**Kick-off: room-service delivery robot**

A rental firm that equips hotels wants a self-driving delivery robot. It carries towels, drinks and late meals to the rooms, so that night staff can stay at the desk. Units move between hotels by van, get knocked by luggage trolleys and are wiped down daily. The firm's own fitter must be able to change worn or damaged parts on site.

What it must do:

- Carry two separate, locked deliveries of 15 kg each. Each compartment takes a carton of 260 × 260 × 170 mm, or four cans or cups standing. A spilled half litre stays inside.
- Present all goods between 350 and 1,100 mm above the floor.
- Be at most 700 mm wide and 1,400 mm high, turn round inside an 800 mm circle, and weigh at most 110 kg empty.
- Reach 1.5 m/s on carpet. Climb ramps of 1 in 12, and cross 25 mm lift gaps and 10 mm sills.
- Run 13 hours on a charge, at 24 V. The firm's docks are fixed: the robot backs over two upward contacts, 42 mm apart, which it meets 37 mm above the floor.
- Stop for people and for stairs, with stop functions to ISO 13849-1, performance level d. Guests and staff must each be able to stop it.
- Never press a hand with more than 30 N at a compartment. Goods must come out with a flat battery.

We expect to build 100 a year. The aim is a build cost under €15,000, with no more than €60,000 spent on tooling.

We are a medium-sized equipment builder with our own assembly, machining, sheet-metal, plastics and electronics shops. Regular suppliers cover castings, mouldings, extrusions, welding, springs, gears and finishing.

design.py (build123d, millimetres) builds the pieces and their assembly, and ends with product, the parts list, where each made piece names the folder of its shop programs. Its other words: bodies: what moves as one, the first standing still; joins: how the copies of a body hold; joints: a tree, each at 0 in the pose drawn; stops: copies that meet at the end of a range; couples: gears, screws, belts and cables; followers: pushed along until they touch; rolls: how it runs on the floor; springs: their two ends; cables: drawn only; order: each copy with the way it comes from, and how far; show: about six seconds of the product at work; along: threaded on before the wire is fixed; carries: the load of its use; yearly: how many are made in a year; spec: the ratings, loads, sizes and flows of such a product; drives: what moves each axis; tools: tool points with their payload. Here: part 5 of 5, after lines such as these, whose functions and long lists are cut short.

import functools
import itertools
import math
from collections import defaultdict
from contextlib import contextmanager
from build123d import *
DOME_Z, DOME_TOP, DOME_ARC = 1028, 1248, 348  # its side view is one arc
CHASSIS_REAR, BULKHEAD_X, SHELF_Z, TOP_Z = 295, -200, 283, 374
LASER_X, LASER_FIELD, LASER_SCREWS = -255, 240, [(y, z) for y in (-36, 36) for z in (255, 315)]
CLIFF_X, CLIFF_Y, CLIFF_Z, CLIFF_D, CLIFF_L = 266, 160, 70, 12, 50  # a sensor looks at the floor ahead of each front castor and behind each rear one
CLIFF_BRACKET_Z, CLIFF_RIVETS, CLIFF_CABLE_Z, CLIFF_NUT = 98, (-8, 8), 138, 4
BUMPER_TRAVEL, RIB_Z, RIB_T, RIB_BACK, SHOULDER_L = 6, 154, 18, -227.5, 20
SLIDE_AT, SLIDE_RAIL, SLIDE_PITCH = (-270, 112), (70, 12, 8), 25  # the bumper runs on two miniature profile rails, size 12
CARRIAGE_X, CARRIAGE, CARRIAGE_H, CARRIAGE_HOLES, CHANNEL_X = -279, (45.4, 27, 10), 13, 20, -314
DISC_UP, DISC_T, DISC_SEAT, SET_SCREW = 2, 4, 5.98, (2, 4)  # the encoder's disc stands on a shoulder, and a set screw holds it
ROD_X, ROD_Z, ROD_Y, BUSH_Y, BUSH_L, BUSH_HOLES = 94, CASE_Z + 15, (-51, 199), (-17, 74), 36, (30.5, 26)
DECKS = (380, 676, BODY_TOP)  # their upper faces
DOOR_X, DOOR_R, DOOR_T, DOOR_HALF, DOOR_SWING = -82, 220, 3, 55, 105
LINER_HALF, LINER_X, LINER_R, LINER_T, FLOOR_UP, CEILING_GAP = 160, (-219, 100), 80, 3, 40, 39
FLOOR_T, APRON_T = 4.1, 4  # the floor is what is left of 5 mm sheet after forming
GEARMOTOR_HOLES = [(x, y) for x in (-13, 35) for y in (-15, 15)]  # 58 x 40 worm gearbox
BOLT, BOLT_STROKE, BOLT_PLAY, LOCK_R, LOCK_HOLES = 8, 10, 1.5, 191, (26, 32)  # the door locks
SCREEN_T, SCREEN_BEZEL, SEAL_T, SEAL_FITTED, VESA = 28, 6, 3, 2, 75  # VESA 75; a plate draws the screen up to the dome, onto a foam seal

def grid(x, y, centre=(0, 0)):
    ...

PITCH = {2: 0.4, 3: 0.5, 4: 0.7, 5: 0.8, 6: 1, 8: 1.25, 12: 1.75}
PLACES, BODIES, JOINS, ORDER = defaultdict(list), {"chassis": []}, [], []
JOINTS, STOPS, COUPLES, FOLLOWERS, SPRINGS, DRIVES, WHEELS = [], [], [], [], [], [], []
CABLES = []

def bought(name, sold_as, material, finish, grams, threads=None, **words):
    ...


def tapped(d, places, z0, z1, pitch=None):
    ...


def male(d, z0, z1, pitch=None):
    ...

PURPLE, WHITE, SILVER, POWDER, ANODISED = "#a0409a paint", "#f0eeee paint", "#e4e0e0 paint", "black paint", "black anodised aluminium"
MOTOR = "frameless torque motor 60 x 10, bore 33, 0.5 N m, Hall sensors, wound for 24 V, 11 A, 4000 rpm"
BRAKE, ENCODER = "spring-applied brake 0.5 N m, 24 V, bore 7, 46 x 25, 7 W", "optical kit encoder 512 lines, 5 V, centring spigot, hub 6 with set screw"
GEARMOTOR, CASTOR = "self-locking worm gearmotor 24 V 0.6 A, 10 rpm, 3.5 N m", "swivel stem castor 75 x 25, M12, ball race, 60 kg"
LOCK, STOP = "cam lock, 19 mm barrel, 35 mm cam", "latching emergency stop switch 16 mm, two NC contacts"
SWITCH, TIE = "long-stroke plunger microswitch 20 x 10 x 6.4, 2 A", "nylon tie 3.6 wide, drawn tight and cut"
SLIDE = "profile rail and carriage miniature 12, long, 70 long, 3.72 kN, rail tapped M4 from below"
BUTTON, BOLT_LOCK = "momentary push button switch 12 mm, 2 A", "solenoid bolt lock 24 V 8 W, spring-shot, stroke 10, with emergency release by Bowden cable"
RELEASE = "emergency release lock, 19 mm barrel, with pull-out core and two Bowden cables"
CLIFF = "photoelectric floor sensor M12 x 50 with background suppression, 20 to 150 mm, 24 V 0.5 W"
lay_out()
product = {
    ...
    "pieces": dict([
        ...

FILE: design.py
        bought("Locking screw M6x16", "button head screw M6 x 16 with nylon locking patch", "steel", "zinc steel", 4.6, male(6, 0, -16)),
        bought("Spacer", "nylon spacer sleeve 3.2 x 6 x 2", "PA6", "white plastic", 0.1),
        bought("Shoulder screw", "shoulder screw ISO 7379 6 x 20, M5", "steel", "blackened steel", 8, male(5, -SHOULDER_L, -SHOULDER_L - 9.5)),
        bought("Slot nut", "slot nut M5 for slot 6, with spring ball", "steel", "zinc steel", 2, tapped(5, [(0, 0)], -0.5, -5.8)),
        bought("Grommet 1.5", "rubber grommet 5 x 8 x 1.5", "rubber", "black rubber", 0.5),
        bought("Grommet 2", "rubber grommet 4 x 8 x 2", "rubber", "black rubber", 0.4),
        bought("Grommet 3", "rubber grommet 19 x 25 x 3", "rubber", "black rubber", 3),
        bought("Grommet 4", "rubber grommet 19 x 25 x 4", "rubber", "black rubber", 3),
        bought("Grommet 4 small", "rubber grommet 10 x 16 x 4", "rubber", "black rubber", 1.4),
        bought("Rubber buffer", "rubber stop buffer 30 x 30, one stud M8 x 20", "rubber", "black rubber", 55, male(8, 0, 20)),
        bought("Harness tie", TIE, "PA6", "white plastic", 0.6),
        bought("Cable tie", TIE, "PA6", "white plastic", 0.6),
        bought("Lead trunking", "self-adhesive half-round cable trunking 16 x 8, cut to length", "PVC", "white plastic", 6),
        bought("Hinge chassis leaf", "butt hinge 50 x 50, steel", "steel", "zinc steel", 23),
        bought("Hinge door leaf", "butt hinge 50 x 50, steel", "steel", "zinc steel", 19),
        bought("Lock barrel", LOCK, "zinc", "chrome", 18, male(19, 0, -16, 1)),
        bought("Lock plug", LOCK, "zinc", "zinc steel", 22),
        bought("Lock nut M19", LOCK, "steel", "zinc steel", 3, tapped(19, [(0, 0)], 0, 3, 1)),
        bought("Release barrel", RELEASE, "zinc", "chrome", 35, male(19, 0, -16, 1)),
        bought("Release core", RELEASE, "zinc", "zinc steel", 30),
        bought("Release nut", RELEASE, "steel", "zinc steel", 3, tapped(19, [(0, 0)], 0, 3, 1)),
        bought("Castor head", CASTOR, "steel", "zinc steel", 69, male(12, 0, 25)),
        bought("Castor fork", CASTOR, "steel", "zinc steel", 118),
        bought("Castor wheel", CASTOR, "polyurethane", "dark grey plastic", 101),
        bought("Guide rod", "hardened ground shaft 12 x 250, ends tapped M6", "hardened shaft steel", "steel", 215, tapped(6, [(0, 0)], 0, 15) + tapped(6, [(0, 0)], ROD_Y[1] - ROD_Y[0], ROD_Y[1] - ROD_Y[0] - 15)),
        bought("Linear bush", "housed linear ball bush 12, block 42 x 36 x 28, 410 N", "aluminium", ANODISED, 102, tapped(5, grid(*BUSH_HOLES), 0, 12)),
        bought("Bumper rail", SLIDE, "bearing steel", "steel", 46, tapped(4, [(n * SLIDE_PITCH, 0) for n in (-1, 0, 1)], 0, SLIDE_RAIL[2])),
        bought("Bumper carriage", SLIDE, "bearing steel", "steel", 54, tapped(3, grid(CARRIAGE_HOLES, CARRIAGE_HOLES), CARRIAGE_H, CARRIAGE_H - 4.5)),
        bought("Shaft seal", "radial shaft seal DIN 3760 A 25 x 42 x 7, NBR", "rubber NBR", "black rubber", 14),
        bought("Tyre", "foam-filled tyre 200 x 50 (ETRTO 50-94), grey, non-marking", "rubber", "#b4b4b8 rubber", 750),
        bought("Motor stator", MOTOR, "electrical steel", "dark grey steel", 140),
        bought("Motor rotor", MOTOR, "steel", "steel", 54),
        bought("Brake body", BRAKE, "steel", "zinc steel", 177),
        bought("Brake disc", BRAKE, "steel", "steel", 13),
        bought("Encoder case", ENCODER, "PC", "black plastic", 8),
        bought("Encoder disc", ENCODER, "aluminium", "aluminium", 3, [{"male": False, "d": 2, "pitch": PITCH[2], "from": [0, 8, DISC_T / 2], "to": [0, 3, DISC_T / 2]}]),
        bought("Battery", "LiFePO4 battery pack 25.6 V 60 Ah 1.5 kWh, with BMS protection and thermistor", "steel", "dark grey paint", 19000),
        bought("Navigation computer", "fanless navigation computer 24 V 35 W, with gyroscope, CAN and LIN", "aluminium", "dark grey paint", 1100),
        bought("Wheel amplifier", "brushless servo driver 24 V, 15 A continuous, 30 A peak, with quick stop and safe torque off", "aluminium", "blue paint", 230),
        bought("Contactor", "DC contactor 80 A with mirror contact, coil 24 V 3 W", "PA6", "black plastic", 260),
        bought("Fuse holder", "two-way bolt-down fuse holder with 60 A and 10 A fuses, 32 V", "PA6", "black plastic", 60),
        bought("Charge diode", "ideal diode module 32 V 30 A, with 30 A fuse", "aluminium", "black plastic", 70),
        bought("Safety controller", "configurable safety controller 24 V 5 W, PL e, with speed monitor for two axes, 20 safe inputs, 10 safe outputs of 0.7 A, with off-delay", "PA6", "yellow plastic", 380),
        bought("Safety laser", "safety laser scanner 240 degrees, 15 m, four switched field sets, 24 V 8 W", "aluminium", "black plastic", 1200, [{"male": False, "d": 5, "pitch": 0.8, "from": [BULKHEAD_X - LASER_X, y, z], "to": [BULKHEAD_X - LASER_X - 10, y, z]} for y, z in LASER_SCREWS]),
        bought("Depth camera", "time-of-flight depth camera module 120 x 120 degrees, 4 m, USB 5 V 2 W", "aluminium", "black plastic", 25),
        bought("Sonar", "ultrasonic sensor 16 mm, 40 kHz, with its own driver, LIN bus, 12 V", "aluminium", "black plastic", 9),
        bought("Cliff sensor", CLIFF, "brass", "nickel", 22, male(CLIFF_D, 0, CLIFF_L - 8, 1)),
        bought("Cliff sensor nut", CLIFF, "brass", "nickel", 4, tapped(CLIFF_D, [(0, 0)], 0, CLIFF_NUT, 1)),
        bought("Speaker", "speaker 50 mm, 16 deep, 8 ohm 1 W", "steel", "black plastic", 37),
        bought("Bumper switch", SWITCH, "PBT", "black plastic", 2),
        bought("Bumper switch plunger", SWITCH, "PBT", "red plastic", 0.1),
        bought("Door gearmotor", GEARMOTOR, "steel", "zinc steel", 390, tapped(4, GEARMOTOR_HOLES, 0, 6)),
        bought("Door gearmotor shaft", GEARMOTOR, "steel", "steel", 19),
        bought("Door sensor", "reed sensor 28 x 14 x 7, flange mount, 0.5 A", "ABS", "black plastic", 5),
        bought("Door magnet", "actuator magnet 28 x 14 x 7 for a reed sensor", "ABS", "black plastic", 8),
        bought("Door lock", BOLT_LOCK, "steel", "zinc steel", 60),
        bought("Door bolt", BOLT_LOCK, "steel", "nickel", 16),
        bought("Bay lamp", "LED light bar 200 mm, 24 V 2 W", "PC", "white plastic", 22),
        bought("Cup", "drop-in cup holder, 72 mm inside, for a 75 mm hole", "ABS", "light grey plastic", 23),
        bought("Touchscreen", "touchscreen computer 10.1 inch, 24 V 15 W, VESA 75", "aluminium", "black plastic", 1000, tapped(4, grid(VESA, VESA), 0, 8)),

        bought("Radio router", "Wi-Fi router with two aerials, 24 V 5 W", "aluminium", "dark grey paint", 190, tapped(4, grid(60, 0), 0, 8)),
        bought("Card reader", "RFID card reader 13.56 MHz, 5 V 0.5 W", "ABS", "black plastic", 25),
        bought("Display", "colour display module 3.5 inch, 5 V 1 W", "glass", "#8fb4d8 plastic", 70),
        bought("Stop button", STOP, "PA6", "yellow plastic", 10, male(16, -0.5, -9.5, 1)),
        bought("Stop button head", STOP, "PA6", "red plastic", 6),
        bought("Stop button nut", STOP, "PA6", "grey plastic", 1.5, tapped(16, [(0, 0)], 0, 4, 1)),
        bought("Push button", BUTTON, "stainless steel 304", "stainless steel", 6, male(12, 0, -12, 0.75)),
        bought("Push button nut", BUTTON, "brass", "nickel", 1, tapped(12, [(0, 0)], 0, 3, 0.75)),
    ]),
    "bodies": BODIES, "joins": JOINS, "joints": JOINTS, "stops": STOPS, "couples": COUPLES, "followers": FOLLOWERS, "springs": SPRINGS, "drives": DRIVES, "order": ORDER,
    # Rails. Battery, 22 to 30 V, to the fuse holder: 60 A through the contactor to both wheel amplifiers (30 A peak each), and 10 A to the power board (7.5 A).
    # The charge contacts feed it through an ideal diode with a 30 A fuse, so they are dead off the dock.
    # Power board: ON pulls in a relay that holds itself. OFF has the computer shut down and drop it, or drops it when held; then only the three buttons are fed.
    # Behind that relay: 24 V 3 A for the computer, which feeds laser, speakers, sonars (LIN) and the amplifiers' logic (with CAN); 24 V 1.5 A for the
    # safety controller; 24 V 3 A up the harness; 12 V 1 A for the light rings; 5 V 1 A for the display.
    # The safety controller reads, on two channels each, the two stop buttons in series, the laser's safe outputs, the bumper's switches and each wheel's
    # speed (encoder and Hall sensors); it feeds and reads the four cliff sensors, and reads the contactor's mirror contact. Its outputs, by way of the power
    # board: quick stop and safe torque off of both amplifiers, both brakes (0.3 A each), the contactor's coil, and the relay of the doors' rail (24 V 2.5 A).
    # Four more outputs choose the laser's field by the speed: 0.2 m ahead of the bumper up to 0.3 m/s, 0.35 m to 0.6, 0.65 m to 1, and 1.7 m to 1.8 m/s.
    # It stops the robot above 0.2 m/s, as no sensor fit for performance level d shows it the floor ahead.
    # Laser, overspeed or stop button: the amplifiers ramp down at 1.2 m/s2, then lose their torque, and the brakes close. Bumper or cliff sensor: there is no ramp.
    # Only a stop button opens the contactor and the doors' rail too, until ON is pressed. After the bumper or a cliff sensor the computer asks by RESUME, and
    # 2 s later may back away from what tripped, at 0.15 m/s; it drives on when all is clear. RUN and RESUME pass between 24 V and its 5 V plug through optocouplers.
    # RELEASE, while it is held, feeds both brakes straight from the battery, also when the robot is stopped or off; the computer switches off with a tenth of the charge left.
    # Each wheel amplifier drives its motor, and reads Hall sensors and encoder.
    # Door board: an H-bridge with a shunt for each gearmotor, so that a door that meets a hand runs back; an input for each reed sensor, a switch for each
    # lamp and lock, 24 V for touchscreen and router, 5 V for the card reader. A bolt is drawn while its door opens, rides on the door's inner face,
    # and shoots when the shut door has passed. Without current, the key in the operator panel draws both bolts, and a hand moves a door against its clutch.
    # Nearer drops, and those behind, are found by the cliff sensors, 98 mm before a trailing castor and 76 before one that stands sideways.
    # A drop counts once it has lasted 30 mm of travel, so the robot crosses a lift's gap at any speed; from 0.2 m/s it stands at most 57 mm after it has seen an edge.
    # Each cable is one line for all its cores, and its plug is not drawn
    "cables": CABLES,
    "rolls": {"along": [-1, 0, 0], "wheels": WHEELS},
    "tools": [{"on": f"Bay floor-{bay + 1}", "at": [DOOR_X, 0, DECKS[bay] + FLOOR_UP + FLOOR_T], "payload_kg": 15} for bay in range(2)],
    "carries": [{"on": [f"Bay floor-{bay + 1}"], "newtons": 150} for bay in range(2)],
    "show": [{"move": {"roll": 700}, "seconds": 2}, {"light": True, "seconds": 0.4}, {"move": {"upper lock": BOLT_STROKE, "lower lock": BOLT_STROKE}, "seconds": 0.2},
             {"move": {"upper door": DOOR_SWING}, "seconds": 1.2}, {"move": {"lower door": DOOR_SWING}, "seconds": 1.2},
             {"move": {"upper door": 0, "lower door": 0}, "seconds": 1.2}, {"move": {"upper lock": 0, "lower lock": 0}, "seconds": 0.2}],
    # The mass is an estimate: 62 kg for the base with its battery, and 30 kg for the body.
    "spec": {"size": [700, None, DOME_TOP], "grams": 92000, "volts": 24, "run_hours": 13},
}
